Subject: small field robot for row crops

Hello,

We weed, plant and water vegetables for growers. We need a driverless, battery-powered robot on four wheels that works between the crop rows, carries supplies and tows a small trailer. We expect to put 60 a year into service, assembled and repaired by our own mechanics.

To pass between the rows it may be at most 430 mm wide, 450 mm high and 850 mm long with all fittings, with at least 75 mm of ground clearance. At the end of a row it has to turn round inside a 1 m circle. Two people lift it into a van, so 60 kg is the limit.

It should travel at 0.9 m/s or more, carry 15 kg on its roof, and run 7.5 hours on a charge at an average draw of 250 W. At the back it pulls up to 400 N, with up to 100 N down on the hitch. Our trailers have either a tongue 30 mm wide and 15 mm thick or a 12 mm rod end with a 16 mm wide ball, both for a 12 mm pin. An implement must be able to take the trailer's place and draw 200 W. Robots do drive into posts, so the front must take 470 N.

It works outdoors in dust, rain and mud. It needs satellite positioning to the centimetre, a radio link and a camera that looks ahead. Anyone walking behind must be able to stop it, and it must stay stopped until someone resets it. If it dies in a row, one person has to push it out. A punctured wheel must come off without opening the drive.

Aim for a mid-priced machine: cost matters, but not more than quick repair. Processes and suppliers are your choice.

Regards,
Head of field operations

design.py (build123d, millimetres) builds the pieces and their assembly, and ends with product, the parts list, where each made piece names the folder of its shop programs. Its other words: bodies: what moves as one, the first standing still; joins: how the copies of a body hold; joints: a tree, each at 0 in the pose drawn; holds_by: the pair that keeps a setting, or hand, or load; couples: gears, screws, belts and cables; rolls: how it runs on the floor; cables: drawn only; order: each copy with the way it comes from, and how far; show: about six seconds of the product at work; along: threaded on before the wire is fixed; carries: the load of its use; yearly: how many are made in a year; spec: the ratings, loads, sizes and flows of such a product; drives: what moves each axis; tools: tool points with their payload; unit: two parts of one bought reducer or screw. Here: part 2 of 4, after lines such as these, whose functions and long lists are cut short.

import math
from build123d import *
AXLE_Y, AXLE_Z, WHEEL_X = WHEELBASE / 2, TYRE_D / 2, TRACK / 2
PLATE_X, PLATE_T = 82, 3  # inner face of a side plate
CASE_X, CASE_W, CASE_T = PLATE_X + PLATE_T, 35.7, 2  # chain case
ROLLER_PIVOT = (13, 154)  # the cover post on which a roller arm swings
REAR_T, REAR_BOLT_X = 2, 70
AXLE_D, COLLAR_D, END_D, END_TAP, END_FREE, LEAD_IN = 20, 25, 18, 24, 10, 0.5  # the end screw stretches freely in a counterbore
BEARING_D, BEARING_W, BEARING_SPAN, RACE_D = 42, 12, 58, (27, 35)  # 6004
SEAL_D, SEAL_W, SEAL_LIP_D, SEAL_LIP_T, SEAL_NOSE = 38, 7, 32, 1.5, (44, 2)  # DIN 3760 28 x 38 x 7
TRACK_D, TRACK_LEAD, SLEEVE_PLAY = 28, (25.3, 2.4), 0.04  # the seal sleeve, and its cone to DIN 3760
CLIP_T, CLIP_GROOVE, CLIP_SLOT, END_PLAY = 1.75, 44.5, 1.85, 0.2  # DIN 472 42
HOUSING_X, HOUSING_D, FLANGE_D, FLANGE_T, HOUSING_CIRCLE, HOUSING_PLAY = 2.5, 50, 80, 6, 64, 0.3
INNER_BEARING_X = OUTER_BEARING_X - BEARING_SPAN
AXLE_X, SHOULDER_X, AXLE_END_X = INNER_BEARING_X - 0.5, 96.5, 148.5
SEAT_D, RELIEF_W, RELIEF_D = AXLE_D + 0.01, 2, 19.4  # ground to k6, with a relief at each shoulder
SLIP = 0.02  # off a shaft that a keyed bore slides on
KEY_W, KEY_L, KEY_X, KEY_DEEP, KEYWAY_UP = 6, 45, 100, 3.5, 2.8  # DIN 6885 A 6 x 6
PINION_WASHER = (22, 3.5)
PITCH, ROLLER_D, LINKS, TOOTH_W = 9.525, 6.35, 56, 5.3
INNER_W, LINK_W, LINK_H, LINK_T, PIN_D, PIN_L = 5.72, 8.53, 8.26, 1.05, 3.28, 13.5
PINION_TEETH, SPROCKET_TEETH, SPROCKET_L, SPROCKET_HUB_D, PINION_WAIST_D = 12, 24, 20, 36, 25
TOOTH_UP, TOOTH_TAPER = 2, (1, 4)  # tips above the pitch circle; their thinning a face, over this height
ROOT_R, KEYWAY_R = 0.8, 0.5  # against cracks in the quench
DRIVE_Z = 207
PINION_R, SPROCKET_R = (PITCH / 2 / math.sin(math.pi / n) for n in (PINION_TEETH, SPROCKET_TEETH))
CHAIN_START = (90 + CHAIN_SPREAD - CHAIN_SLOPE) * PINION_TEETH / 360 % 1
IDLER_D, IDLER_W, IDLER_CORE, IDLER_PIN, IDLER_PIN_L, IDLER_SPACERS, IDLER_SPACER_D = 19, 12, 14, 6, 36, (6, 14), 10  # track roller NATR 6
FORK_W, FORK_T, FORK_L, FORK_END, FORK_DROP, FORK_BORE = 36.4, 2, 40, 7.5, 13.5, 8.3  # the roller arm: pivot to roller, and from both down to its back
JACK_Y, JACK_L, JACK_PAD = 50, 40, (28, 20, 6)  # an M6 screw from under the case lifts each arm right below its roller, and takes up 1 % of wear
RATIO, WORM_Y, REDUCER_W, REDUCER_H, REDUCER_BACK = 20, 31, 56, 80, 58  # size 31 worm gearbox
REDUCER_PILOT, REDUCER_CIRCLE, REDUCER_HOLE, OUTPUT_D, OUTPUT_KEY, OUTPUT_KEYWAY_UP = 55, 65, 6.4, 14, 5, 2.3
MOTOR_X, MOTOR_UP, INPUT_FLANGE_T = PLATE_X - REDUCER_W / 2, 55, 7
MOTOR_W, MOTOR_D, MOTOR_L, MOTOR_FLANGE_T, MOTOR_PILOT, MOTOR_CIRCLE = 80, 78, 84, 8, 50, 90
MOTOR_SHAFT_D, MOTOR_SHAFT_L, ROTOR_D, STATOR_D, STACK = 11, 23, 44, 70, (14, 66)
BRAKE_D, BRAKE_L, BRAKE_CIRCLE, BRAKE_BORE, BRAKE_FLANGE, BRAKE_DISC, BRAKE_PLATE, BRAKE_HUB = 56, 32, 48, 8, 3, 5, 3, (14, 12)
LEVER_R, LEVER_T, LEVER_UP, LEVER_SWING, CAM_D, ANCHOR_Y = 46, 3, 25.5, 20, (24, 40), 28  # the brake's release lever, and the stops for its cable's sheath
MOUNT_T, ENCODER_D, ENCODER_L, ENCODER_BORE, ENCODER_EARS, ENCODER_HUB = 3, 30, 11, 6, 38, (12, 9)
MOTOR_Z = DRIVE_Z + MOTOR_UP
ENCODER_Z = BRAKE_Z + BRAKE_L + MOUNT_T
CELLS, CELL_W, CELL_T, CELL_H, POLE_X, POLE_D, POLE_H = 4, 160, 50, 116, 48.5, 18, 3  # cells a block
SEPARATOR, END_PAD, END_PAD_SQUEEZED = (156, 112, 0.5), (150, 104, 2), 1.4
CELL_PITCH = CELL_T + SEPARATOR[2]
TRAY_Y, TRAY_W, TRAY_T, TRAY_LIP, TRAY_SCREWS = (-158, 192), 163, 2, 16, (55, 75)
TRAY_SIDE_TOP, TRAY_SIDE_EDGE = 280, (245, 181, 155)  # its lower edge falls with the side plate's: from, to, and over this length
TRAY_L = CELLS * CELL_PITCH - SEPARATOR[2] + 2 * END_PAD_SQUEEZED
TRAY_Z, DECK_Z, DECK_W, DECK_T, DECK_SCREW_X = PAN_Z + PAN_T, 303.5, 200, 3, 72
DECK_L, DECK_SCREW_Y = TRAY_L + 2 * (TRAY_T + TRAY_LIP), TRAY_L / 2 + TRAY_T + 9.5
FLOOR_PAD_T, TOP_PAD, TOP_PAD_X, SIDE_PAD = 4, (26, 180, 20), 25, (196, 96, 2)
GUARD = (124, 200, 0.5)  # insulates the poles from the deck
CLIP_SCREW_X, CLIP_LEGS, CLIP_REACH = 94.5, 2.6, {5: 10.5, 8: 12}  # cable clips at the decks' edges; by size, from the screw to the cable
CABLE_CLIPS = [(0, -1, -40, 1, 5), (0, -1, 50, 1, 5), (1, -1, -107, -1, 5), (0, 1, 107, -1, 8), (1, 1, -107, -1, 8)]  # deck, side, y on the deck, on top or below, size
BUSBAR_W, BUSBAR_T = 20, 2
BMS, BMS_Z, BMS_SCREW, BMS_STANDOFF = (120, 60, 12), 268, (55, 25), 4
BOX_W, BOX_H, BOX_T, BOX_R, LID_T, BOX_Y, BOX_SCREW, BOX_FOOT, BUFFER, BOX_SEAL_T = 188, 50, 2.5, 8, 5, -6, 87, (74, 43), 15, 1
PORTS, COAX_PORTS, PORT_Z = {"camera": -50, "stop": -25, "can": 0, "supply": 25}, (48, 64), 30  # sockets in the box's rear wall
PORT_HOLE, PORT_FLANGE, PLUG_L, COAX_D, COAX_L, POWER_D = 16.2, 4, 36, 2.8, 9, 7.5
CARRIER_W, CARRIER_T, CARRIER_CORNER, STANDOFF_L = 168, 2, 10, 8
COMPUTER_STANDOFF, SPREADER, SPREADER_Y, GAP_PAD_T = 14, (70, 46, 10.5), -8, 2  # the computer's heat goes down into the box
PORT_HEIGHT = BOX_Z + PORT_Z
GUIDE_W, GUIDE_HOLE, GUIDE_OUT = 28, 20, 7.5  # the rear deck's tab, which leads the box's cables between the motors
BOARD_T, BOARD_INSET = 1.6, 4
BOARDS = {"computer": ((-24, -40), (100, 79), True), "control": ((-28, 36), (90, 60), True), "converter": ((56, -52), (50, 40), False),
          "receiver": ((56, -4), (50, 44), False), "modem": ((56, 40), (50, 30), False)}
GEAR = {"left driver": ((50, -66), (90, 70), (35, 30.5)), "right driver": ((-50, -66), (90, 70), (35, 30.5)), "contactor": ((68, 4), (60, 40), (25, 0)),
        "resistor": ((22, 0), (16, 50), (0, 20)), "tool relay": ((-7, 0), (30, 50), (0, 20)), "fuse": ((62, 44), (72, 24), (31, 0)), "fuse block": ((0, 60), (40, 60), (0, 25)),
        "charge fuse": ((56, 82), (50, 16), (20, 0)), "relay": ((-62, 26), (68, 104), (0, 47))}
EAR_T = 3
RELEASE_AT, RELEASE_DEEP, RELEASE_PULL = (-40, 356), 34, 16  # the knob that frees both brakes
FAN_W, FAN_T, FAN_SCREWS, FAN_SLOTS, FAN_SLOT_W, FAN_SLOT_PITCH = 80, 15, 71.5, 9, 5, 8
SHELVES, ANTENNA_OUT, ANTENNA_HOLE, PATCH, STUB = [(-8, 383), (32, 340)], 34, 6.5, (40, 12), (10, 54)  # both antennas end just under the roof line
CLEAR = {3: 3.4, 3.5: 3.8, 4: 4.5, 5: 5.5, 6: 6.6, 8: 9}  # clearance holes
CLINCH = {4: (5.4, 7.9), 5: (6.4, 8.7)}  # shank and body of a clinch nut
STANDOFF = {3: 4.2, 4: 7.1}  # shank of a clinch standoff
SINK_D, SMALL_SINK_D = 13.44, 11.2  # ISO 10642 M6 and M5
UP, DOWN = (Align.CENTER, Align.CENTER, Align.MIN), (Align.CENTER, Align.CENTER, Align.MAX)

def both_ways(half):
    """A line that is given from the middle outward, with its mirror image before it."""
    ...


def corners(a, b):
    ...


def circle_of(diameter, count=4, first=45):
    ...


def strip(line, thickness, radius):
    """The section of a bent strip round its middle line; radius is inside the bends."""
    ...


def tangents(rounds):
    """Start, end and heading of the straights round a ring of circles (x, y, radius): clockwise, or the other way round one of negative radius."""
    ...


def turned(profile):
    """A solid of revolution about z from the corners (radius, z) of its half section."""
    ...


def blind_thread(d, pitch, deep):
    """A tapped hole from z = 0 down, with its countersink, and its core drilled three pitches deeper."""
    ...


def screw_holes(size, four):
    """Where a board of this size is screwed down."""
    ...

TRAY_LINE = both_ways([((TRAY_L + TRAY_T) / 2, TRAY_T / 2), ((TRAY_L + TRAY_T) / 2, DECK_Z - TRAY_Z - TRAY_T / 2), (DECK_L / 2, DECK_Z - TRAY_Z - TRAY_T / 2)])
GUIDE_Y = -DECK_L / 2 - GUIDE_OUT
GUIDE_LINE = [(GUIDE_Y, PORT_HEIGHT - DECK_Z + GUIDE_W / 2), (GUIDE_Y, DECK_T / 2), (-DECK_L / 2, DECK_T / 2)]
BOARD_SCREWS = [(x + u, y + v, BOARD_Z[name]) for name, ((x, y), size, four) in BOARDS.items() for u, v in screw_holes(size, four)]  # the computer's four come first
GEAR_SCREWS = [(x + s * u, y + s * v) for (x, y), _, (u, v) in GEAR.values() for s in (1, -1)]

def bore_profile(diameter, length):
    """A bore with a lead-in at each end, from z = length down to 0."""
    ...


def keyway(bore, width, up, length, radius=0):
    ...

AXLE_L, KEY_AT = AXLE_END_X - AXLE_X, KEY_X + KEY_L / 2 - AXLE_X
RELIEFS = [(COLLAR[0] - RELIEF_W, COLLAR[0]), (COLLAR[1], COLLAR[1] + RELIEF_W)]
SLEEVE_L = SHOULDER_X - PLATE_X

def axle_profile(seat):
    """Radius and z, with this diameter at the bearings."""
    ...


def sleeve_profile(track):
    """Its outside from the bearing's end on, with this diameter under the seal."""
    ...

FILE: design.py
def make_seal_sleeve():
    with BuildPart() as sleeve:
        add(turned(sleeve_profile(TRACK_D) + bore_profile(AXLE_D, SLEEVE_L)))
    return sleeve.part


def make_axle():
    with BuildPart() as axle:
        add(turned([(0, 0), *axle_profile(SEAT_D), (0, AXLE_L)]))
        for low, high in RELIEFS:
            add(ring(RELIEF_D, COLLAR_D, low, high), mode=Mode.SUBTRACT)
        with BuildSketch(Plane.YZ.offset(END_D / 2 - KEY_DEEP)):
            with Locations((0, KEY_AT)):
                SlotOverall(KEY_L, KEY_W, rotation=90)
        extrude(amount=KEY_W, mode=Mode.SUBTRACT)
        with Locations((0, 0, AXLE_L)):
            add(blind_thread(6, 1, END_TAP), mode=Mode.SUBTRACT)
            Cylinder(CLEAR[6] / 2, END_FREE, align=DOWN, mode=Mode.SUBTRACT)
    return axle.part


def parallel_key(width, length):
    """Lies along z, and rises along x from 0."""
    with BuildPart() as key:
        with BuildSketch(Plane.YZ):
            SlotOverall(length, width, rotation=90)
        extrude(amount=width)
        chamfer(key.edges().group_by(Axis.X)[-1], 0.25)
    return key.part


FLANGE_Z, CLIP_Z = CASE_X + FLANGE_T - HOUSING_X, INNER_BEARING_X - END_PLAY - HOUSING_X
HOUSING_L = FLANGE_Z + SEAL_NOSE[1]
HOUSING_PROFILE = [(HOUSING_D / 2 - 1, 0), (HOUSING_D / 2, 1), (HOUSING_D / 2, FLANGE_Z - FLANGE_T), (FLANGE_D / 2 - LEAD_IN, FLANGE_Z - FLANGE_T),
                   (FLANGE_D / 2, FLANGE_Z - FLANGE_T + LEAD_IN), (FLANGE_D / 2, FLANGE_Z - LEAD_IN), (FLANGE_D / 2 - LEAD_IN, FLANGE_Z),
                   (SEAL_NOSE[0] / 2, FLANGE_Z), (SEAL_NOSE[0] / 2, HOUSING_L - LEAD_IN), (SEAL_NOSE[0] / 2 - LEAD_IN, HOUSING_L)]
HOUSING_BORE = [(BEARING_D / 2 + LEAD_IN, 0), (BEARING_D / 2, 2 * LEAD_IN), (BEARING_D / 2, PLATE_X - HOUSING_X), (SEAL_D / 2 + 0.3, PLATE_X - HOUSING_X),
                (SEAL_D / 2, PLATE_X - HOUSING_X + 0.8), (SEAL_D / 2, HOUSING_L - SEAL_LIP_T), (SEAL_LIP_D / 2, HOUSING_L - SEAL_LIP_T), (SEAL_LIP_D / 2, HOUSING_L)]


def make_bearing_housing():
    with BuildPart() as housing:
        add(turned(HOUSING_PROFILE + HOUSING_BORE[::-1]))
        with Locations((0, 0, CLIP_Z)):
            Cylinder(CLIP_GROOVE / 2, CLIP_SLOT, align=DOWN, mode=Mode.SUBTRACT)
        with Locations(*[(x, y, FLANGE_Z) for x, y in circle_of(HOUSING_CIRCLE)]):
            CounterSinkHole(CLEAR[6] / 2, SINK_D / 2, FLANGE_T, 90)
    return housing.part


def make_inner_ring():
    r, race = AXLE_D / 2, RACE_D[0] / 2
    return turned([(r + 0.6, 0), (race, 0), (race, BEARING_W), (r + 0.6, BEARING_W), (r, BEARING_W - 0.6), (r, 0.6)])


def make_outer_ring():
    """With the balls and their two seals."""
    r, race, seal, w = BEARING_D / 2, RACE_D[1] / 2, RACE_D[0] / 2 + 0.05, BEARING_W
    return turned([(seal, 0.3), (race, 0.3), (race, 0), (r - 0.6, 0), (r, 0.6), (r, w - 0.6), (r - 0.6, w), (race, w), (race, w - 0.3), (seal, w - 0.3)])


def make_shaft_seal():
    """The air side lies on z = 0."""
    r, out = TRACK_D / 2, SEAL_D / 2
    return turned([(out - 0.5, 0), (out, 0.7), (out, SEAL_W - 0.7), (out - 0.5, SEAL_W), (out - 1.5, SEAL_W), (out - 1.5, 2), (r + 2.1, 2), (r + 2.5, 6.2), (r + 1.6, 6.6),
                   (r, 5), (r + 1.3, 1.8), (r, 0.8), (r, 0.3), (r + 1.5, 0)])


def make_circlip():
    with BuildPart() as clip:
        with BuildSketch():
            Circle(CLIP_GROOVE / 2)
            with Locations((0, -0.8)):
                Circle(CLIP_GROOVE / 2 - 3.3, mode=Mode.SUBTRACT)
            with Locations(*both_ways([(6, -18.2)])):
                Circle(2.6)
                Circle(1.25, mode=Mode.SUBTRACT)  # for the pliers
            Rectangle(6, CLIP_GROOVE, align=(Align.CENTER, Align.MAX), mode=Mode.SUBTRACT)
        extrude(amount=CLIP_T)
    return clip.part


def make_end_cap():
    r = BEARING_D / 2
    return turned([(0, 0), (r, 0), (r, SEAL_W - 1), (r - 0.5, SEAL_W), (r - 2, SEAL_W), (r - 2, 1.5), (0, 1.5)])


# ---- Chain drive

SEAT_R = 0.505 * ROLLER_D
LINK_RISE = 0.2  # a straight link on the idler lifts its pins by this much


def flank_radius(teeth):
    return 0.12 * ROLLER_D * (teeth + 2)


def tooth_gap(teeth):
    """Half a gap to ISO 606, on the x axis: the floor of the roller's seat, the seat's end, a point of the flank, and its end beyond the tips."""
    seat, flank, spread = SEAT_R, flank_radius(teeth), math.radians(70 - 45 / teeth)
    pitch_r = PITCH / 2 / math.sin(math.pi / teeth)
    way = Vector(-math.cos(spread), math.sin(spread))
    end, centre = Vector(pitch_r, 0) + way * seat, Vector(pitch_r, 0) + way * (seat + flank)
    reach = pitch_r + TOOTH_UP + 0.2
    tip = centre.normalized().rotate(Axis.Z, -math.degrees(math.acos((centre.length ** 2 + reach ** 2 - flank ** 2) / (2 * centre.length * reach)))) * reach
    return Vector(pitch_r - seat, 0), end, centre + ((end + tip) / 2 - centre).normalized() * flank, tip


def tooth_gaps(teeth):
    floor, *points = tooth_gap(teeth)
    (end, on, tip), (end_2, on_2, tip_2) = points, [Vector(p.X, -p.Y) for p in points]
    with BuildSketch() as gap:
        with BuildLine():
            ThreePointArc(end, floor, end_2)
            ThreePointArc(end_2, on_2, tip_2)
            Polyline(tip_2, tip_2 + Vector(1, 0), tip + Vector(1, 0), tip)
            ThreePointArc(tip, on, end)
        make_face()
    with BuildSketch() as gaps:
        with PolarLocations(0, teeth):
            add(gap.sketch)
    return gaps.sketch


def tooth_row(pitch_r, z):
    """The turned section of a row of teeth that starts at z."""
    tip = round(pitch_r + TOOTH_UP, 1)
    return [(tip - TOOTH_TAPER[1], z), (tip, z + TOOTH_TAPER[0]), (tip, z + TOOTH_W - TOOTH_TAPER[0]), (tip - TOOTH_TAPER[1], z + TOOTH_W)]


SPROCKET_PROFILE = [*tooth_row(SPROCKET_R, 0), (SPROCKET_HUB_D / 2, TOOTH_W), (SPROCKET_HUB_D / 2, SPROCKET_L - LEAD_IN), (SPROCKET_HUB_D / 2 - LEAD_IN, SPROCKET_L)]
PINION_PROFILE = [*tooth_row(PINION_R, 0), (PINION_WAIST_D / 2, TOOTH_W), (PINION_WAIST_D / 2, SPROCKET_L - TOOTH_W), *tooth_row(PINION_R, SPROCKET_L - TOOTH_W)]


def roots(part, diameter, *heights):
    """The round edges of this diameter at these heights."""
    return [e for e in part.edges().filter_by(GeomType.CIRCLE) if abs(2 * e.radius - diameter) < 0.01 and any(abs(e.arc_center.Z - z) < 0.01 for z in heights)]


def make_sprocket():
    with BuildPart() as sprocket:
        add(turned(SPROCKET_PROFILE + bore_profile(END_D, SPROCKET_L)))
        fillet(roots(sprocket, SPROCKET_HUB_D, TOOTH_W), ROOT_R)
        extrude(tooth_gaps(SPROCKET_TEETH), amount=TOOTH_W, dir=(0, 0, 1), mode=Mode.SUBTRACT)
        add(keyway(END_D, KEY_W, KEYWAY_UP, SPROCKET_L, KEYWAY_R), mode=Mode.SUBTRACT)
    return sprocket.part


def make_pinion():
    with BuildPart() as pinion:
        add(turned(PINION_PROFILE + bore_profile(OUTPUT_D, SPROCKET_L)))
        fillet(roots(pinion, PINION_WAIST_D, TOOTH_W, SPROCKET_L - TOOTH_W), ROOT_R)
        extrude(tooth_gaps(PINION_TEETH), amount=SPROCKET_L, dir=(0, 0, 1), mode=Mode.SUBTRACT)
        add(keyway(OUTPUT_D, OUTPUT_KEY, OUTPUT_KEYWAY_UP, SPROCKET_L, KEYWAY_R), mode=Mode.SUBTRACT)
    return pinion.part


def on_fork(x, y, turn):
    """Where a point of the rear roller arm lies on the side plate."""
    return Vector(*ROLLER_PIVOT) + Vector(x, y).rotate(Axis.Z, turn)


def chain_path(turn):
    """Each straight of the rear chain with the wrap that follows it, clockwise from the pinion's top: start, end, the wrap's centre, its degrees a pitch, and its pitches."""
    idler = on_fork(FORK_L, 0, turn)
    rounds = [(0, DRIVE_Z, PINION_R), (AXLE_Y, AXLE_Z, SPROCKET_R), (idler.X, idler.Y, -(IDLER_D + LINK_H) / 2 - LINK_RISE)]
    straights, legs = tangents(rounds), []
    for (start, end, heading), (x, y, r), (*_, onward) in zip(straights, rounds[1:] + rounds[:1], straights[1:] + straights[:1]):
        step = -2 * math.degrees(math.asin(PITCH / 2 / r))
        wrap = ((onward - heading) * math.copysign(1, step) + 90) % 360 - 90
        legs.append((start, end, Vector(x, y), step, wrap / abs(step)))
    return legs


def fork_turn(low=-20, high=20):
    """The roller arm's angle when it has taken up the slack of a new chain."""
    while high - low > 1e-6:
        turn = (low + high) / 2
        slack = LINKS - sum((end - start).length / PITCH + wrap for start, end, _, _, wrap in chain_path(turn))
        low, high = (turn, high) if slack > 0 else (low, turn)
    return low


FORK_TURN = fork_turn()
FORK_HEEL = on_fork(0, -FORK_DROP, FORK_TURN)
JACK_TIP = FORK_HEEL.Y + (JACK_Y + 0.4 * 6 - FORK_HEEL.X) * math.tan(math.radians(FORK_TURN))  # the rim of its tip bears


def chain_pins():
    pins, s = [], CHAIN_START
    for start, end, centre, step, wrap in chain_path(FORK_TURN):
        run = (end - start).length / PITCH
        while s < run + wrap:
            pins.append(start + (end - start) * s / run if s < run else centre + (end - centre).rotate(Axis.Z, (s - run) * step))
            s += 1
        s -= run + wrap
    return pins


def make_chain():
    pins = chain_pins()
    links = [Location((p + q) / 2, (0, 0, math.degrees(math.atan2(q.Y - p.Y, q.X - p.X)))) for p, q in zip(pins, pins[1:] + pins[:1])]
    with BuildPart() as chain:
        for places, low, high in ((links[::2], INNER_W / 2, LINK_W / 2), (links[1::2], LINK_W / 2 + 0.05, LINK_W / 2 + 0.05 + LINK_T)):
            with BuildSketch(Plane.XY.offset(low), Plane.XY.offset(-high)):
                with Locations(*places):
                    SlotCenterToCenter(PITCH, LINK_H)
            extrude(amount=high - low)
        with Locations(*pins):
            Cylinder(ROLLER_D / 2, INNER_W)
            Cylinder(PIN_D / 2, PIN_L)
    return chain.part


FORK_LINE = both_ways([((FORK_W - FORK_T) / 2, FORK_T / 2 - FORK_DROP), ((FORK_W - FORK_T) / 2, FORK_END)])


def make_roller_arm():
    """A channel that swings about x, and runs along y to the roller."""
    with BuildPart() as arm:
        with BuildSketch(Plane.XZ.offset(FORK_END)):
            add(strip(FORK_LINE, FORK_T, FORK_T))
        extrude(amount=FORK_L + 2 * FORK_END, dir=(0, 1, 0))
        fillet(arm.edges().filter_by(Axis.X).group_by(Axis.Z)[-1], FORK_END)
        with BuildSketch(Plane.YZ):
            Circle(FORK_BORE / 2)
            with Locations((FORK_L, 0)):
                Circle(IDLER_PIN / 2)
        extrude(amount=FORK_W, both=True, mode=Mode.SUBTRACT)
    return arm.part


def make_idler_core():
    """Inner ring and side plates."""
    r, plate, w = IDLER_PIN / 2, IDLER_CORE / 2, IDLER_W / 2
    return turned([(r, -w), (plate, -w), (plate, 1.5 - w), (r + 1.5, 1.5 - w), (r + 1.5, w - 1.5), (plate, w - 1.5), (plate, w), (r, w)])


def make_idler_ring():
    """With its needles and seals."""
    r, out, plate, w = IDLER_PIN / 2 + 1.53, IDLER_D / 2, IDLER_CORE / 2 + 0.1, IDLER_W / 2 - 0.5
    return turned([(r, 1.1 - w), (plate, 1.1 - w), (plate, -w), (out - 0.15, -w), (out, 0.15 - w), (out, w - 0.15), (out - 0.15, w), (plate, w), (plate, w - 1.1), (r, w - 1.1)])


def make_idler_pin():
    r, w = IDLER_PIN / 2 + 0.005, IDLER_PIN_L / 2  # m6
    return turned([(0, -w), (r - 0.3, -w), (r, 0.4 - w), (r, w - 0.4), (r - 0.3, w), (0, w)])


def make_pinion_washer():
    with BuildPart() as washer:
        Cylinder(PINION_WASHER[0] / 2, PINION_WASHER[1], align=DOWN)
        CounterSinkHole(CLEAR[5] / 2, SMALL_SINK_D / 2, counter_sink_angle=90)
    return washer.part


# ---- Reducer, motor, brake and encoder: bought

WORM_R, WORM_BORE_R, SLEEVE_D = 8, 10, 25


def make_reducer_housing():
    """The output turns about z; the worm stands along y at x = WORM_Y."""
    with BuildPart() as housing:
        with BuildSketch():
            RectangleRounded(REDUCER_H, REDUCER_H, 14)
        extrude(amount=REDUCER_W / 2, both=True)
        Cylinder(REDUCER_PILOT / 2, REDUCER_W + 5)
        with BuildSketch(Plane.XZ.offset(REDUCER_H / 2)):
            with Locations((WORM_Y, 0)):
                RectangleRounded(2 * (REDUCER_BACK - WORM_Y), 44, 14)
        extrude(amount=-REDUCER_H / 2 - MOTOR_UP)
        with BuildSketch(Plane.XZ.offset(-MOTOR_UP)):
            with Locations((WORM_Y, 0)):
                RectangleRounded(MOTOR_W, MOTOR_W, 6)
        extrude(amount=INPUT_FLANGE_T)
        Cylinder(WORM_Y - WORM_R + 3, 20.2, mode=Mode.SUBTRACT)
        Cylinder(SLEEVE_D / 2 + 0.03, 2 * REDUCER_W, mode=Mode.SUBTRACT)
        with Locations(Location((WORM_Y, MOTOR_UP, 0), (-90, 0, 0))):
            Cylinder(MOTOR_PILOT / 2 + 0.05, 3.5, align=DOWN, mode=Mode.SUBTRACT)
            Cylinder(WORM_BORE_R + 0.03, MOTOR_UP + 32.1, align=DOWN, mode=Mode.SUBTRACT)
            with Locations(*circle_of(MOTOR_CIRCLE)):
                Cylinder(5 / 2, INPUT_FLANGE_T, align=DOWN, mode=Mode.SUBTRACT)  # M5
        with Locations(*[(x, y, z) for x, y in circle_of(REDUCER_CIRCLE) for z in (REDUCER_W / 2, -REDUCER_W / 2)]):
            Cylinder(6 / 2, 22, mode=Mode.SUBTRACT)  # M6
    return housing.part


def make_reducer_worm():
    """Along z, down from the motor's face; the thread is drawn at its pitch diameter"""
    with BuildPart() as worm:
        top, mesh = -4, -MOTOR_UP
        add(turned([(0, top), (WORM_BORE_R, top), (WORM_BORE_R, mesh + 18), (WORM_R - 0.1, mesh + 16), (WORM_R - 0.1, mesh - 16), (WORM_BORE_R, mesh - 18), (WORM_BORE_R, mesh - 32), (0, mesh - 32)]))
        Cylinder(MOTOR_SHAFT_D / 2, MOTOR_SHAFT_L + 1, align=DOWN, mode=Mode.SUBTRACT)
        with Locations((0, 0, -MOTOR_SHAFT_L - 1)):
            add(keyway(MOTOR_SHAFT_D, 4, 1.8, MOTOR_SHAFT_L), mode=Mode.SUBTRACT)
    return worm.part


OUTPUT_SHOULDER = SHOULDER_X - MOTOR_X
OUTPUT_END = OUTPUT_SHOULDER + SPROCKET_L - 0.5


def make_reducer_output():
    """Worm wheel with the plug-in shaft and its key; the teeth are drawn at their pitch diameter"""
    with BuildPart() as output:
        wheel, sleeve, face, end = WORM_Y - WORM_R, SLEEVE_D / 2, REDUCER_W / 2 + 3, (OUTPUT_D - SLIP) / 2
        add(turned([(0, -face), (sleeve, -face), (sleeve, -10), (wheel, -10), (wheel, 10), (sleeve, 10), (sleeve, face), (9, face), (9, OUTPUT_SHOULDER),
                    (end, OUTPUT_SHOULDER), (end, OUTPUT_END - LEAD_IN), (end - LEAD_IN, OUTPUT_END), (0, OUTPUT_END)]))
        with Locations((OUTPUT_D / 2 - 3 + OUTPUT_KEY / 2, 0, OUTPUT_SHOULDER)):
            Box(OUTPUT_KEY, OUTPUT_KEY, SPROCKET_L - 1, align=UP)  # square-ended, so that it bears over the whole pinion
        chamfer(output.edges().filter_by(Axis.Z).filter_by(lambda edge: abs(edge.center().X - (OUTPUT_D / 2 - 3 + OUTPUT_KEY)) < 0.01 and edge.center().Y), 0.25)
        with Locations((0, 0, OUTPUT_END)):
            Cylinder(5 / 2, 14, align=DOWN, mode=Mode.SUBTRACT)  # M5
    return output.part


OUTLET_R, OUTLET_Z = 46, 66  # where the motor's leads leave, upward
BRAKE_SCREWS, ENCODER_SCREWS = circle_of(BRAKE_CIRCLE, 3, 0), circle_of(ENCODER_EARS, 2, 90)


def make_motor_case():
    with BuildPart() as case:
        with BuildSketch():
            RectangleRounded(MOTOR_W, MOTOR_W, 6)
            with Locations(*circle_of(MOTOR_CIRCLE)):
                Circle(CLEAR[5] / 2, mode=Mode.SUBTRACT)
        extrude(amount=MOTOR_FLANGE_T)
        Cylinder(MOTOR_PILOT / 2, 3, align=DOWN)
        Cylinder(MOTOR_D / 2, MOTOR_L, align=UP)
        with Locations((OUTLET_R - 3, 0, OUTLET_Z)):
            Box(18, 28, 20, align=DOWN)
        with Locations((0, 0, STACK[0] - 4)):
            Cylinder(STATOR_D / 2, STACK[1] - STACK[0] + 8, align=UP, mode=Mode.SUBTRACT)
        Cylinder(6.03, 2 * MOTOR_L, mode=Mode.SUBTRACT)
        with Locations(*[(x, y, MOTOR_L) for x, y in BRAKE_SCREWS]):
            Cylinder(3 / 2, 8, align=DOWN, mode=Mode.SUBTRACT)  # M3
    return case.part


def make_motor_stator():
    bore, out, (low, high) = ROTOR_D / 2 + 0.5, STATOR_D / 2, STACK
    return turned([(bore, low), (bore + 2, low), (bore + 3, low - 4), (out - 4, low - 4), (out - 3, low), (out, low), (out, high), (out - 3, high), (out - 4, high + 4), (bore + 3, high + 4), (bore + 2, high), (bore, high)])


def make_motor_rotor():
    with BuildPart() as rotor:
        shaft, low, high, top = (MOTOR_SHAFT_D - SLIP) / 2, STACK[0], STACK[1], ENCODER_Z - MOTOR_Z + ENCODER_L - 2
        seat = MOTOR_L + BRAKE_FLANGE + 0.1  # of the brake's hub
        add(turned([(0, -MOTOR_SHAFT_L), (shaft, -MOTOR_SHAFT_L), (shaft, -4), (6, -4), (6, low - 3.9), (9, low - 3.9), (9, low), (ROTOR_D / 2, low), (ROTOR_D / 2, high), (9, high),
                    (9, high + 3.9), (6, high + 3.9), (6, seat), (BRAKE_BORE / 2, seat), (BRAKE_BORE / 2, seat + 16), (ENCODER_BORE / 2, seat + 16), (ENCODER_BORE / 2, top), (0, top)]))
        with Locations((MOTOR_SHAFT_D / 2 - 2.5, 0, -13.5)):
            add(parallel_key(4, 16))
        with Locations((BRAKE_BORE / 2 - 1.2, 0, seat + 6)):
            add(parallel_key(2, 10))
    return rotor.part

def make_brake_body():
    """Friction flange, and coil body with its armature plate, released. The lever's cam ring lies under its cap."""
    with BuildPart() as body:
        low, r, cap = BRAKE_FLANGE + BRAKE_DISC + 0.2, BRAKE_D / 2, LEVER_UP + LEVER_T / 2 + 0.1
        add(ring(BRAKE_HUB[0] + 1, BRAKE_D, 0, BRAKE_FLANGE))
        add(turned([(BRAKE_HUB[0] / 2 + 0.5, low), (r - 0.5, low), (r - 0.5, low + BRAKE_PLATE), (r, low + BRAKE_PLATE), (r, BRAKE_L - 1), (r - 1, BRAKE_L), (BRAKE_HUB[0] / 2 + 0.5, BRAKE_L)]))
        add(ring(CAM_D[0], BRAKE_D, cap - LEVER_T - 0.2, cap), mode=Mode.SUBTRACT)
        with Locations((-LEVER_R - 4, 0, cap)):
            Box(LEVER_R + 4 - CAM_D[1] / 2, 2 * ANCHOR_Y + 4, 2, align=(Align.MIN, Align.CENTER, Align.MIN))
        with Locations((-LEVER_R, ANCHOR_Y, cap), (-LEVER_R, -ANCHOR_Y, cap)):
            Box(8, 4, 6, align=DOWN)  # a stop for the sheath on either hand
        with Locations((-LEVER_R, 0, LEVER_UP - 0.5)):
            Cylinder(2.1, 2 * ANCHOR_Y + 4, rotation=(90, 0, 0), mode=Mode.SUBTRACT)
        with Locations(*BRAKE_SCREWS):
            Cylinder(5.5 / 2, cap, align=UP)
            Cylinder(3.2 / 2, BRAKE_L, align=UP, mode=Mode.SUBTRACT)
    return body.part


def make_brake_lever():
    """Turned about the shaft, its ramps lift the armature; the brake's springs turn it back."""
    with BuildPart() as lever:
        with BuildSketch():
            Circle(CAM_D[1] / 2)
            with Locations((-LEVER_R / 2, 0)):
                SlotCenterToCenter(LEVER_R, 7)
            Circle(CAM_D[0] / 2 + 0.04, mode=Mode.SUBTRACT)
            with Locations((-LEVER_R, 0)):
                Circle(1.5, mode=Mode.SUBTRACT)  # for the cable's nipple
        extrude(amount=LEVER_T / 2, both=True)
    return lever.part


def make_brake_disc():
    with BuildPart() as disc:
        with Locations((0, 0, BRAKE_FLANGE)):
            Cylinder(BRAKE_CIRCLE / 2 - 3.5, BRAKE_DISC, align=UP)
            Cylinder(BRAKE_HUB[0] / 2, BRAKE_HUB[1], align=UP)
            add(keyway(BRAKE_BORE, 2, 1, BRAKE_HUB[1]), mode=Mode.SUBTRACT)
        Cylinder(BRAKE_BORE / 2, BRAKE_L, align=UP, mode=Mode.SUBTRACT)
    return disc.part


def make_encoder_plate():
    with BuildPart() as plate:
        with BuildSketch():
            Circle(BRAKE_D / 2 + 2)
            Circle(ENCODER_BORE, mode=Mode.SUBTRACT)
            with Locations(*BRAKE_SCREWS):
                Circle(CLEAR[3] / 2, mode=Mode.SUBTRACT)
            with Locations(*ENCODER_SCREWS):
                Circle(3 / 2, mode=Mode.SUBTRACT)  # M3
        extrude(amount=MOUNT_T)
    return plate.part


def make_encoder_body():
    with BuildPart() as body:
        with BuildSketch():
            SlotCenterToCenter(ENCODER_EARS, 8, rotation=90)
            with Locations(*ENCODER_SCREWS):
                Circle(CLEAR[3] / 2, mode=Mode.SUBTRACT)
        extrude(amount=EAR_T)
        Cylinder(ENCODER_D / 2, ENCODER_L, align=UP)
        Box(ENCODER_D / 2 + 4, 12, 8, align=(Align.MAX, Align.CENTER, Align.MIN))  # socket
        Cylinder(ENCODER_HUB[0] / 2 + 0.5, ENCODER_L - 1, align=UP, mode=Mode.SUBTRACT)
    return body.part


def make_encoder_hub():
    with BuildPart() as hub:
        Cylinder(ENCODER_HUB[0] / 2, ENCODER_HUB[1], align=UP)
        Hole((ENCODER_BORE + SLIP) / 2)
        with Locations((0, 0, ENCODER_HUB[1] / 2)):
            Cylinder(3 / 2, ENCODER_HUB[0], rotation=(0, 90, 0), align=UP, mode=Mode.SUBTRACT)  # M3
    return hub.part


# ---- Battery

def make_cell():
    with BuildPart() as cell:
        with BuildSketch():
            RectangleRounded(CELL_W, CELL_T, 3)
        extrude(amount=CELL_H)
        with Locations(*[(x, 0, CELL_H) for x in (POLE_X, -POLE_X)]):
            Cylinder(POLE_D / 2, POLE_H, align=UP)
        with Locations(*[(x, 0, CELL_H + POLE_H) for x in (POLE_X, -POLE_X)]):
            Cylinder(6 / 2, 8, align=DOWN, mode=Mode.SUBTRACT)  # M6
        with BuildSketch(Plane.XY.offset(CELL_H)):
            SlotOverall(24, 14)  # burst vent
        extrude(amount=-1, mode=Mode.SUBTRACT)
    return cell.part


def make_busbar():
    with BuildPart() as bar:
        with BuildSketch():
            SlotCenterToCenter(CELL_PITCH, BUSBAR_W, rotation=90)
            with Locations((0, CELL_PITCH / 2), (0, -CELL_PITCH / 2)):
                Circle(CLEAR[6] / 2, mode=Mode.SUBTRACT)
        extrude(amount=BUSBAR_T)
    return bar.part


def make_rear_tray():
    with BuildPart() as tray:
        with BuildSketch(Plane.YZ):
            add(strip(TRAY_LINE, TRAY_T, TRAY_T))
        extrude(amount=TRAY_W / 2, both=True)
        with Locations(*corners(*TRAY_SCREWS)):
            Hole(CLEAR[6] / 2)  # M5, with play for the welded bearers
        with Locations(*corners(DECK_SCREW_X, DECK_SCREW_Y)):
            Hole(CLINCH[4][0] / 2)
    return tray.part


def make_front_tray():
    with BuildPart() as tray:
        add(make_rear_tray())
        with BuildSketch(Plane.XZ.offset(-TRAY_L / 2)):
            with Locations(*[(x, BMS_Z - TRAY_Z + z) for x, z in corners(*BMS_SCREW)]):
                Circle(STANDOFF[3] / 2)  # for the battery management unit
        extrude(amount=-TRAY_T, mode=Mode.SUBTRACT)
    return tray.part


def make_tray_side():
    """x runs from the tray's inner end outward, and y up from the floor."""
    length, (high, low, slope) = TRAY_L + 2 * TRAY_T, TRAY_SIDE_EDGE
    with BuildPart() as side:
        with BuildSketch() as outline:
            Polygon((0, high), (slope, low), (length, low), (length, TRAY_SIDE_TOP), (0, TRAY_SIDE_TOP), align=None)
            fillet(outline.vertices(), TRAY_T)
        extrude(amount=TRAY_T)
    return side.part


def pad(length, width, thickness, holes=(), diameter=0):
    with BuildPart() as cut:
        with BuildSketch():
            RectangleRounded(length, width, 4)
            if holes:
                with Locations(*holes):
                    Circle(diameter / 2, mode=Mode.SUBTRACT)
        extrude(amount=thickness)
    return cut.part


def make_floor_pad():
    return pad(CELL_W, TRAY_L - 3 * TRAY_T, FLOOR_PAD_T, corners(*TRAY_SCREWS), 12)


def make_side_pad():
    return pad(*SIDE_PAD)


def make_top_pad():
    return pad(*TOP_PAD)


def make_end_pad():
    return pad(*END_PAD)


def make_separator():
    return pad(*SEPARATOR)


def make_pole_guard():
    with BuildPart() as guard:
        add(pad(*GUARD))
        with BuildSketch():
            with Locations(*both_ways([(TOP_PAD_X, 0)])):
                RectangleRounded(TOP_PAD[0] + 1, TOP_PAD[1] + 1, 4)
        extrude(amount=GUARD[2], mode=Mode.SUBTRACT)
    return guard.part


def deck(number, places, diameter):
    clips = [(side * CLIP_SCREW_X, y) for on, side, y, *_ in CABLE_CLIPS if on == number]
    with BuildPart() as plate:
        add(pad(DECK_W, DECK_L, DECK_T, corners(DECK_SCREW_X, DECK_SCREW_Y) + clips, CLEAR[4]))
        with Locations(*places):
            Hole(diameter / 2)
    return plate.part


def make_front_deck():
    return deck(0, [(x, BOX_Y + y) for x, y in corners(*BOX_FOOT)], CLEAR[4])


def make_rear_deck():
    with BuildPart() as plate:
        add(deck(1, GEAR_SCREWS, CLINCH[4][0]))
        with BuildSketch(Plane.YZ):
            add(strip(GUIDE_LINE, DECK_T, DECK_T))
        extrude(amount=GUIDE_W / 2, both=True)
        fillet(plate.edges().filter_by(Axis.Y).group_by(Axis.Z)[-1], GUIDE_W / 4)
        with Locations((0, GUIDE_Y, PORT_HEIGHT - DECK_Z)):
            Cylinder(GUIDE_HOLE / 2, DECK_T, rotation=(90, 0, 0), mode=Mode.SUBTRACT)
    return plate.part


# ---- Electronics

def make_box():
    with BuildPart() as box:
        with BuildSketch():
            RectangleRounded(BOX_W, BOX_W, BOX_R)
        extrude(amount=BOX_H)
        with BuildSketch(Plane.XY.offset(BOX_T)):
            RectangleRounded(BOX_W - 2 * BOX_T, BOX_W - 2 * BOX_T, BOX_R - BOX_T)
            with Locations(*corners(BOX_SCREW, BOX_SCREW)):
                Circle(6, mode=Mode.SUBTRACT)
        extrude(amount=BOX_H, mode=Mode.SUBTRACT)
        with Locations(*[(x, y, BOX_H) for x, y in corners(BOX_SCREW, BOX_SCREW)]):
            Cylinder(4 / 2, 12, align=DOWN, mode=Mode.SUBTRACT)  # M4
        with Locations(*corners(*BOX_FOOT)):
            Hole(CLEAR[4] / 2)
        with BuildSketch(Plane.XZ.offset(-BOX_W / 2)):
            for places, diameter in ((PORTS.values(), PORT_HOLE), (COAX_PORTS, ANTENNA_HOLE)):
                with Locations(*[(x, PORT_Z) for x in places]):
                    Circle(diameter / 2)
        extrude(amount=BOX_T, mode=Mode.SUBTRACT)
    return box.part


def make_box_lid():
    with BuildPart() as lid:
        with BuildSketch():
            RectangleRounded(BOX_W, BOX_W, BOX_R)
        extrude(amount=LID_T)
        fillet(lid.edges().group_by(Axis.Z)[-1], 2)
        with BuildSketch():
            RectangleRounded(BOX_W - 4 * BOX_T, BOX_W - 4 * BOX_T, BOX_R - 2 * BOX_T)
            with Locations(*corners(BOX_SCREW, BOX_SCREW)):
                Circle(6, mode=Mode.SUBTRACT)
        extrude(amount=LID_T - BOX_T, mode=Mode.SUBTRACT)
        with Locations(*corners(BOX_SCREW, BOX_SCREW)):
            Hole(CLEAR[4] / 2)
    return lid.part


def make_board_carrier():
    with BuildPart() as carrier:
        with BuildSketch() as outline:
            Rectangle(CARRIER_W, CARRIER_W)
            chamfer(outline.vertices(), CARRIER_CORNER)
            with Locations(*corners(*BOX_FOOT)):
                Circle(CLEAR[4] / 2, mode=Mode.SUBTRACT)
            with Locations(*[screw[:2] for screw in BOARD_SCREWS]):
                Circle(STANDOFF[3] / 2, mode=Mode.SUBTRACT)
        extrude(amount=CARRIER_T)
    return carrier.part


def make_buffer():
    with BuildPart() as buffer:
        Cylinder(BUFFER / 2, BUFFER, align=UP)
        with Locations((0, 0, BUFFER / 2)):
            Cylinder(4 / 2, BUFFER + 2 * 10)  # two studs M4 x 10
    return buffer.part


def circuit_board(name, blocks=()):
    """A board of the box, with blocks (x, y, length, width, height) for its larger parts."""
    _, size, four = BOARDS[name]
    with BuildPart() as board:
        with BuildSketch():
            RectangleRounded(*size, 3)
            with Locations(*screw_holes(size, four)):
                Circle(3.2 / 2, mode=Mode.SUBTRACT)
        extrude(amount=BOARD_T)
        for x, y, *block in blocks:
            with Locations((x, y, BOARD_T)):
                Box(*block, align=UP)
    return board.part


def make_control_board():
    return circuit_board("control")


def make_computer():
    with BuildPart() as computer:
        add(circuit_board("computer", [(-22, 31, 15, 17, 15), (-3, 31, 15, 17, 15), (17, 30, 16, 19, 13), (44, -15, 9, 10, 8), (44, 8, 6, 14, 8)]))
        with Locations((0, SPREADER_Y)):
            Box(*SPREADER, align=DOWN)
    return computer.part


def make_converter():
    return circuit_board("converter", [(0, 0, 26, 26, 11), (-19, 6, 8, 11, 8), (19, -6, 8, 11, 8)])


def make_receiver():
    return circuit_board("receiver", [(0, 0, 17, 22, 2.5), (8, 16, 6, 6, 6), (-19, 6, 7, 9, 6)])


def make_modem():
    return circuit_board("modem", [(0, 0, 24, 22, 4), (18, -6, 6, 6, 6), (-19, 4, 6, 11, 6)])


def switchgear(name, blocks, posts=()):
    """A unit of the rear deck: its base, blocks (x, y, length, width, top) and round posts (x, y, diameter, top)."""
    _, size, (u, v) = GEAR[name]
    with BuildPart() as unit:
        add(pad(*size, EAR_T, [(u, v), (-u, -v)], CLEAR[4]))
        for x, y, *block in blocks:
            with Locations((x, y)):
                Box(*block, align=UP)
        for x, y, diameter, top in posts:
            with Locations((x, y)):
                Cylinder(diameter / 2, top, align=UP)
    return unit.part


# terminals on each unit: x, y and height
DRIVER_PINS = {"phases": (0, -17, 30), "encoder": (-32, -17, 30), "hall": (32, -17, 30), "brake": (-18, -17, 30), "safe": (16, -17, 30),
               "plus": (30, 17, 30), "minus": (12, 17, 30), "can in": (-32, 17, 30), "can out": (-14, 17, 30)}
CONTACTOR_PINS = {"in": (10, 4, 46), "out": (-10, -4, 46), "coil": (-4, 13, 42), "mirror": (4, -13, 42)}
END_PINS = {"rear": (0, 10, 20), "front": (0, -10, 20)}  # of the resistor
TOOL_PINS = {"in": (7, -9, 32), "out": (-7, 9, 32), "coil": (-7, -9, 32)}
CHARGE_PINS = {"in": (-10, 0, 20), "out": (10, 0, 20)}
FUSE_PINS = {"in": (16, 0, 26), "out": (-16, 0, 26)}
BLOCK_PINS = {"minus": (0, -15, 24), "left": (13, -15, 24), "right": (-13, -15, 24), "plus": (13, 0, 24), "relay": (-13, 0, 24), "box": (0, 0, 24),
              "charge": (13, 15, 24), "tool": (-13, 15, 24), "fan": (0, 15, 24)}
RELAY_PINS = {"stop": (-24, 34, 28), "reset": (-8, 34, 28), "lamp": (8, 34, 28), "supply": (24, 34, 28), "charger": (-24, 20, 32), "release": (-8, 20, 32),
              "precharge": (24, -34, 28), "coil": (8, -34, 28), "box": (-8, -34, 28), "right": (-24, -34, 28),
              "tool": (24, -20, 32), "feedback": (8, -20, 32), "left": (-8, -20, 32)}


def make_motor_driver():
    fins = [(0, y, 82, 1.5, 30) for y in (-8, -4, 0, 4, 8)]
    return switchgear("left driver", [(0, 0, 82, 50, 22), *fins, *[(x, y, 11, 9, z) for x, y, z in DRIVER_PINS.values()]])


def make_contactor():
    return switchgear("contactor", [], [(0, 0, 38, 38), *[(x, y, 7, z) for x, y, z in CONTACTOR_PINS.values()]])


def make_precharge_resistor():
    return switchgear("resistor", [(0, 0, 14, 28, 14)], [(x, y, 3, z) for x, y, z in END_PINS.values()])


def make_tool_relay():
    return switchgear("tool relay", [(0, 0, 28, 28, 26), (7, 7, 3.8, 11, 32)], [(x, y, 6, z) for x, y, z in TOOL_PINS.values()])


def make_charge_fuse():
    return switchgear("charge fuse", [(0, 0, 28, 14, 14), (0, 0, 3.8, 11, 22)], [(x, y, 6, z) for x, y, z in CHARGE_PINS.values()])


def make_main_fuse():
    return switchgear("fuse", [(0, 0, 50, 20, 18), (0, 0, 16, 12, 24)], [(x, y, 8, z) for x, y, z in FUSE_PINS.values()])


def make_fuse_block():
    return switchgear("fuse block", [(0, 0, 36, 40, 16), *[(x, y, 11, 3.8, 24) for x, y in corners(8, 7.5)]], [(x, y, 6, z) for x, y, z in BLOCK_PINS.values()])


def make_safety_relay():
    return switchgear("relay", [(0, 0, 64, 84, 22.5), *[(x, y, 14, 10, z) for x, y, z in RELAY_PINS.values()]])


def make_battery_manager():
    with BuildPart() as unit:
        add(pad(*BMS[:2], 2, corners(*BMS_SCREW), CLEAR[3]))
        Box(BMS[0] - 20, BMS[1] - 4, BMS[2], align=UP)
    return unit.part


# Panel units: the panel's outer face is z = 0, and z points out.

def make_isolator():
    with BuildPart() as isolator:
        add(turned([(0, -34), (19, -34), (19, -REAR_T), (11, -REAR_T), (11, 12), (0, 12)]))
        with Locations((0, 0, 12)):
            Cylinder(5, 14, align=UP)
        with Locations((0, 0, 16)):
            Box(6, 20, 16, align=UP)  # key
        with Locations((9, 8, -34), (-9, 8, -34)):
            Cylinder(4, 8, align=DOWN)  # studs
    return isolator.part


def socket(contacts, diameter):
    """Its contacts are sunk, since they are live."""
    with BuildPart() as body:
        add(turned([(0, -12), (9, -12), (9, -4.5), (12, -4.5), (12, -REAR_T), (10, -REAR_T), (10, 11), (8.5, 11), (8.5, 1), (7.3, 1), (7.3, 9), (0, 9)]))
        with Locations(*circle_of(8, contacts, 0)):
            Cylinder(diameter / 2, 9, align=UP, mode=Mode.SUBTRACT)
        with Locations((0, 8, 1)):
            Box(2, 2, 10, align=UP)  # key
    return body.part


def make_socket_cap():
    return turned([(10, 4), (11.5, 4), (11.5, 12), (10.5, 13), (0, 13), (0, 11), (10, 11)])


def make_fan():
    with BuildPart() as fan:
        add(pad(FAN_W, FAN_W, FAN_T, corners(FAN_SCREWS / 2, FAN_SCREWS / 2), 4.3))
        Hole(FAN_W / 2 - 1.5)
        Cylinder(FAN_W / 4, FAN_T - 1, align=UP)
        with PolarLocations(FAN_W * 3 / 8 - 1, 3):
            Box(FAN_W / 4 + 1, 2.5, 2.4, align=UP)  # struts
        with PolarLocations(FAN_W / 4 + 5, 7):
            with Locations((0, 0, FAN_T / 2 + 1)):
                Box(14, 13, 1, rotation=(40, 0, 0))  # blades
    return fan.part


def antenna(diameter, height):
    """Stands on z = 0, with its bulkhead plug below."""
    with BuildPart() as body:
        Cylinder(diameter / 2, height, align=UP)
        fillet(body.edges().group_by(Axis.Z)[-1], diameter / 4)
        Cylinder(6 / 2, 9, align=DOWN)  # M6 x 0.75
    return body.part


def make_release_body():
    bore = 6.1 / 2
    return turned([(bore, -RELEASE_DEEP), (7, -RELEASE_DEEP), (7, -12), (8, -12), (8, 0), (10, 0), (10, 3), (9, 4), (bore, 4)])


def make_release_knob():
    """Pulled out it frees both brakes, and stays until it is pushed back."""
    with BuildPart() as knob:
        add(turned([(0, -RELEASE_DEEP), (3, -RELEASE_DEEP), (3, 4.1), (5, 4.1), (5, 12), (10, 16), (10, 22), (0, 22)]))
        fillet(knob.edges().group_by(Axis.Z)[-1], 2)
    return knob.part


def make_box_socket():
    """M16 in the wall, M12 for its plug."""
    with BuildPart() as body:
        add(hexagon(20, PORT_FLANGE))
        Cylinder(16 / 2, 9, align=DOWN)
        Cylinder(12 / 2, PORT_FLANGE + 9, align=UP)
        with Locations((0, 0, PORT_FLANGE)):
            Cylinder(8.2 / 2, 9, align=UP, mode=Mode.SUBTRACT)
            Box(4.5, 1.5, 9, align=(Align.MIN, Align.CENTER, Align.MIN))  # key
    return body.part


def make_box_plug():
    """Its coupling nut stands on z = 0."""
    return turned([(0, 9), (6, 9), (6, 0), (7.5, 0), (7.5, 12), (6, 13), (6, PLUG_L - 10), (3.5, PLUG_L), (0, PLUG_L)])


def make_feed_through():
    """A coaxial coupler with a sealed flange on z = 0."""
    with BuildPart() as body:
        add(hexagon(9.5, 2))
        Cylinder(6 / 2, 2 * COAX_L)
    return body.part


def grommet(hole, bore, panel, outside, flange, skin=0):
    """With a skin it is a blanking plug."""
    with BuildPart() as body:
        with Locations((0, 0, flange / 2), (0, 0, -panel - flange / 2)):
            Cylinder(outside / 2, flange)
        fillet(body.edges(), 0.4 * flange)
        Cylinder(hole / 2, panel, align=DOWN)
        with Locations((0, 0, flange - skin)):
            Cylinder(bore / 2, panel + 2 * flange, align=DOWN, mode=Mode.SUBTRACT)
    return body.part


# ---- Fasteners: a screw bears on z = 0 and points to -z; nuts and washers stand on z = 0

def screw(d, length, head, socket=None, top=0):
    """head: the corners of its section from the shank outward and up; socket: across flats and depth."""
    with BuildPart() as body:
        add(turned([(0, -length), (0.4 * d, -length), (d / 2, 0.1 * d - length), *head, (0, top)]))
        if socket:
            with BuildSketch(Plane.XY.offset(top)):
                RegularPolygon(socket[0] / 2, 6, major_radius=False)
            extrude(amount=-socket[1], mode=Mode.SUBTRACT)
    return body.part


def button_screw(d, length):  # ISO 7380
    r, h, key = {3: (2.85, 1.65, 2), 4: (3.8, 2.2, 2.5), 5: (4.75, 2.75, 3), 6: (5.25, 3.3, 4)}[d]
    return screw(d, length, [(d / 2, 0), (r, 0), (r, 0.2 * h), (0.8 * r, 0.65 * h), (0.5 * r, h)], (key, 0.6 * h), h)


def cap_screw(d, length):  # ISO 4762
    r, key = {3: (2.75, 2.5), 5: (4.25, 4)}[d]
    return screw(d, length, [(d / 2, 0), (r, 0), (r, 0.9 * d), (r - 0.1 * d, d)], (key, d / 2), d)


def set_screw(d, length):  # ISO 4026, from its top face down
    return screw(d, length, [(d / 2, 0)], (d / 2, 0.4 * d))


def sunk_screw(d, length):  # ISO 10642
    r, key = {5: (SMALL_SINK_D / 2, 3), 6: (SINK_D / 2, 4)}[d]
    return screw(d, length, [(d / 2, d / 2 - r), (r, 0)], (key, 0.4 * d))


def tapping_screw(d, length):  # pan head
    r, h = {2.9: (2.75, 2.4), 3.5: (3.3, 2.9)}[d]
    return screw(d, length, [(d / 2, 0), (r, 0), (r, 0.6 * h), (0.65 * r, h)], (0.55 * d, h / 2), h)


def hexagon(flats, height, bore=0):
    with BuildPart() as nut:
        with BuildSketch():
            RegularPolygon(flats / 2, 6, major_radius=False)
        extrude(amount=height)
        edge = min(0.06 * flats, height / 4)
        add(turned([(bore / 2, 0), (0.58 * flats, 0), (0.58 * flats, height - edge), (flats / 2 - 0.1, height), (bore / 2, height)]), mode=Mode.INTERSECT)
    return nut.part


def hexagon_bolt(d, length):  # ISO 4017
    with BuildPart() as bolt:
        add(hexagon(*{6: (10, 4), 8: (13, 5.3)}[d]))
        add(screw(d, length, [(d / 2, 0)]))
    return bolt.part


def lock_nut(d):  # ISO 10511
    flats, body, height = {4: (7, 3.2, 5), 5: (8, 4.7, 6.2)}[d]
    with BuildPart() as nut:
        add(hexagon(flats, body, d))
        add(turned([(d / 2, body), (0.47 * flats, body), (0.4 * flats, height), (d / 2, height)]))
    return nut.part


def clinch_nut(d):
    shank, body = CLINCH[d]
    return turned([(d / 2, -0.9), (shank / 2, -0.9), (shank / 2, 0), (body / 2, 0), (body / 2, 2), (d / 2, 2)])


def ring(bore, outside, low, high):
    return turned([(bore / 2, low), (outside / 2, low), (outside / 2, high), (bore / 2, high)])


def clinch_stud(d, length):
    """Its head lies flush with z = 0."""
    return turned([(0, 0), (d / 2, 0), (d / 2, length - 0.6), (d / 2 - 0.6, length), (0, length)])


def weld_stud(length):  # ISO 13918 M5
    return turned([(0, 0), (3.25, 0), (3.25, 1), (2.5, 1), (2.5, length - 0.5), (2, length), (0, length)])


# ---- Catalogue units

CLEVIS_PIN_D = 12  # shank diameter, h11
CLEVIS_PIN_L = 35  # length under the head
CLEVIS_PIN_HEAD = 20  # head diameter
CLEVIS_PIN_K = 4  # head height
CLEVIS_PIN_HOLE = 3.2  # cross hole: the nominal size of its split pin
CLEVIS_PIN_END = 5.5  # from the cross hole's axis to the pin's end, at least
CLEVIS_PIN_CHAMFER = 3  # length of the end's chamfer, at most
CLEVIS_PIN_EDGE = 1.6  # chamfer of the head


def make_clevis_pin_pin():
    with BuildPart() as pin:
        Cylinder(CLEVIS_PIN_D / 2, CLEVIS_PIN_L, align=(Align.CENTER, Align.CENTER, Align.MAX))
        end = pin.faces().sort_by(Axis.Z)[0]
        chamfer(end.edges(), 0.4 * CLEVIS_PIN_CHAMFER, CLEVIS_PIN_CHAMFER, reference=end)
        Cylinder(CLEVIS_PIN_HEAD / 2, CLEVIS_PIN_K, align=(Align.CENTER, Align.CENTER, Align.MIN))
        chamfer(pin.faces().sort_by(Axis.Z)[-1].edges(), CLEVIS_PIN_EDGE)
        with Locations(Location((0, 0, CLEVIS_PIN_END - CLEVIS_PIN_L), (90, 0, 0))):
            Cylinder(CLEVIS_PIN_HOLE / 2, 2 * CLEVIS_PIN_D, mode=Mode.SUBTRACT)
    return pin.part


R_CLIP_D = 2.5  # wire diameter
R_CLIP_L = 45  # length overall
R_CLIP_PIN = 12  # diameter of the pin that the drawn clip sits on


def make_r_clip_clip():
    grip = (R_CLIP_PIN + R_CLIP_D) / 2 + 0.05  # the wire's middle, round the pin
    loop, bend = 2.4 * R_CLIP_D, 2 * R_CLIP_D
    # the bends before and behind the pin have their centres at (-x, y) and (x, y); the loop's is at (back, loop)
    y = 3.2 * R_CLIP_D
    x = math.sqrt((grip + bend) ** 2 - y ** 2)
    back = -x - math.sqrt((bend + loop) ** 2 - (y - loop) ** 2)
    f, g = loop / (loop + bend), grip / (grip + bend)
    tip = R_CLIP_L + back - loop - R_CLIP_D / 2
    with BuildPart() as clip:
        with BuildLine() as wire:
            Line((tip, 0), (back, 0))
            a = TangentArc((back, 0), (back + f * (-x - back), loop + f * (y - loop)), tangent=(-1, 0))
            b = TangentArc(a @ 1, (-g * x, g * y), tangent=a % 1)
            c = TangentArc(b @ 1, (g * x, g * y), tangent=b % 1)
            TangentArc(c @ 1, (x + 0.77 * bend, y - 0.64 * bend), tangent=c % 1)  # the lip
        with BuildSketch(Plane((tip, 0, 0), z_dir=(-1, 0, 0))):
            Circle(R_CLIP_D / 2)
        sweep(path=wire.line)
        chamfer(clip.faces().filter_by(Plane.YZ).sort_by(Axis.X)[-1].edges(), 0.2 * R_CLIP_D)
    return clip.part


RING_TERMINAL_HOLE = 6.4  # hole in the ring
RING_TERMINAL_B = 12  # ring's outer diameter
RING_TERMINAL_T = 2  # ring thickness
RING_TERMINAL_F = 15  # from the stud's axis to the sleeve
RING_TERMINAL_H = 16  # sleeve length
RING_TERMINAL_BARREL = 8.5  # barrel's outer diameter; its bore is BARREL - 1.5 T
RING_TERMINAL_BARRELL = 12  # barrel length
RING_TERMINAL_SLEEVE = 9.7  # sleeve diameter, shrunk on


def make_ring_terminal_terminal():
    with BuildPart() as terminal:
        with BuildSketch():
            Circle(RING_TERMINAL_B / 2)
            with Locations((RING_TERMINAL_F / 2 - 0.1, 0)):
                Rectangle(RING_TERMINAL_F - 0.2, 0.85 * RING_TERMINAL_BARREL)  # the neck, which runs into the barrel
            Circle(RING_TERMINAL_HOLE / 2, mode=Mode.SUBTRACT)
        extrude(amount=RING_TERMINAL_T)
        with BuildSketch(Plane.YZ.offset(RING_TERMINAL_F - 0.8)):
            with Locations((0, RING_TERMINAL_BARREL / 2)):
                Circle(RING_TERMINAL_BARREL / 2)
                Circle(RING_TERMINAL_BARREL / 2 - 0.75 * RING_TERMINAL_T, mode=Mode.SUBTRACT)
        extrude(amount=RING_TERMINAL_BARRELL)
    return terminal.part


def make_ring_terminal_sleeve():
    with BuildPart() as sleeve:
        with BuildSketch(Plane.YZ.offset(RING_TERMINAL_F)):
            with Locations((0, RING_TERMINAL_BARREL / 2)):
                Circle(RING_TERMINAL_SLEEVE / 2)
                Circle(RING_TERMINAL_BARREL / 2 + 0.03, mode=Mode.SUBTRACT)
        extrude(amount=RING_TERMINAL_H)
        fillet(sleeve.edges().filter_by(GeomType.CIRCLE).group_by(Axis.X)[-1].sort_by(SortBy.RADIUS)[-1], 0.2)
    return sleeve.part


EMERGENCY_STOP_D = 16  # threaded body in the hole
EMERGENCY_STOP_COLLAR = 20  # collar diameter
EMERGENCY_STOP_COLLAR_H = 5  # collar height
EMERGENCY_STOP_HEAD = 30  # mushroom head diameter
EMERGENCY_STOP_HEAD_H = 14  # head height
EMERGENCY_STOP_RISE = 27  # head's top above the panel, without a key
EMERGENCY_STOP_TRAVEL = 4  # travel to the latch
EMERGENCY_STOP_KEY_D = 0  # lock barrel in the head, 0 for twist release
EMERGENCY_STOP_PANEL = 2  # panel thickness that it is drawn for
EMERGENCY_STOP_MAX_PANEL = 3.5  # thickest panel
EMERGENCY_STOP_NUT = 20  # fixing ring diameter
EMERGENCY_STOP_NUT_H = 4  # fixing ring height
EMERGENCY_STOP_DEEP = 28  # depth behind the panel's front, without solder tabs
EMERGENCY_STOP_BLOCK_W = 8.8  # width of one contact block
EMERGENCY_STOP_BLOCK_L = 17.8  # length of the contact blocks
EMERGENCY_STOP_BLOCKS = 2  # contact blocks side by side
EMERGENCY_STOP_SCREW = 0  # head of a terminal screw, turned from behind (0: solder tabs)
EMERGENCY_STOP_TERM_W = 2.8  # solder tab's width (0: screw terminals)
EMERGENCY_STOP_TERM_T = 0.5  # solder tab's thickness
EMERGENCY_STOP_TERM_L = 6  # solder tab's length


def make_emergency_stop_body():
    with BuildPart() as body:
        Cylinder(EMERGENCY_STOP_COLLAR / 2, EMERGENCY_STOP_COLLAR_H, align=(Align.CENTER, Align.CENTER, Align.MIN))
        fillet(body.edges().group_by(Axis.Z)[-1], 1.2)
        Cylinder(EMERGENCY_STOP_D / 2, EMERGENCY_STOP_MAX_PANEL + EMERGENCY_STOP_NUT_H + 2, rotation=(180, 0, 0), align=(Align.CENTER, Align.CENTER, Align.MIN))
        with Locations((0, 0, EMERGENCY_STOP_COLLAR_H)):
            Cylinder(0.41 * EMERGENCY_STOP_D + 0.15, 2 * EMERGENCY_STOP_TRAVEL + 2, mode=Mode.SUBTRACT)  # the head's stem slides here
    return body.part


def make_emergency_stop_head():
    with BuildPart() as head:
        with Locations((0, 0, EMERGENCY_STOP_RISE - EMERGENCY_STOP_HEAD_H / 2)):
            Cylinder(EMERGENCY_STOP_HEAD / 2, EMERGENCY_STOP_HEAD_H)
        fillet(head.edges().group_by(Axis.Z)[-1], 0.5 * EMERGENCY_STOP_HEAD_H)
        fillet(head.edges().group_by(Axis.Z)[0], 1.5)
        with Locations((0, 0, EMERGENCY_STOP_COLLAR_H - 0.8)):
            Cylinder(0.41 * EMERGENCY_STOP_D, EMERGENCY_STOP_RISE - EMERGENCY_STOP_COLLAR_H - 2, align=(Align.CENTER, Align.CENTER, Align.MIN))
        if EMERGENCY_STOP_KEY_D:
            with Locations((0, 0, EMERGENCY_STOP_RISE - 1)):
                Cylinder(EMERGENCY_STOP_KEY_D / 2, 5, align=(Align.CENTER, Align.CENTER, Align.MIN))
            with Locations((0, 0, EMERGENCY_STOP_RISE + 4)):
                Box(2, 0.55 * EMERGENCY_STOP_KEY_D, 6, mode=Mode.SUBTRACT)  # keyway
        else:
            with BuildSketch(Plane.XY.offset(EMERGENCY_STOP_RISE)):  # arrows that show the way to turn
                for a in (0, 120, 240):
                    SlotArc(CenterArc((0, 0), 0.19 * EMERGENCY_STOP_HEAD, a, 60), 0.035 * EMERGENCY_STOP_HEAD)
                    with Locations(Location((0.19 * EMERGENCY_STOP_HEAD * math.cos(math.radians(a)), 0.19 * EMERGENCY_STOP_HEAD * math.sin(math.radians(a)), 0), (0, 0, a + 30))):
                        RegularPolygon(0.07 * EMERGENCY_STOP_HEAD, 3)
            extrude(amount=-0.7, mode=Mode.SUBTRACT)
    return head.part


def make_emergency_stop_nut():
    with BuildPart() as nut:
        with Locations((0, 0, -EMERGENCY_STOP_PANEL - EMERGENCY_STOP_NUT_H / 2)):
            Cylinder(EMERGENCY_STOP_NUT / 2, EMERGENCY_STOP_NUT_H)
            with PolarLocations(EMERGENCY_STOP_NUT / 2, 12):
                Cylinder(0.05 * EMERGENCY_STOP_NUT, EMERGENCY_STOP_NUT_H, mode=Mode.SUBTRACT)
            Cylinder(EMERGENCY_STOP_D / 2, EMERGENCY_STOP_NUT_H, mode=Mode.SUBTRACT)
    return nut.part
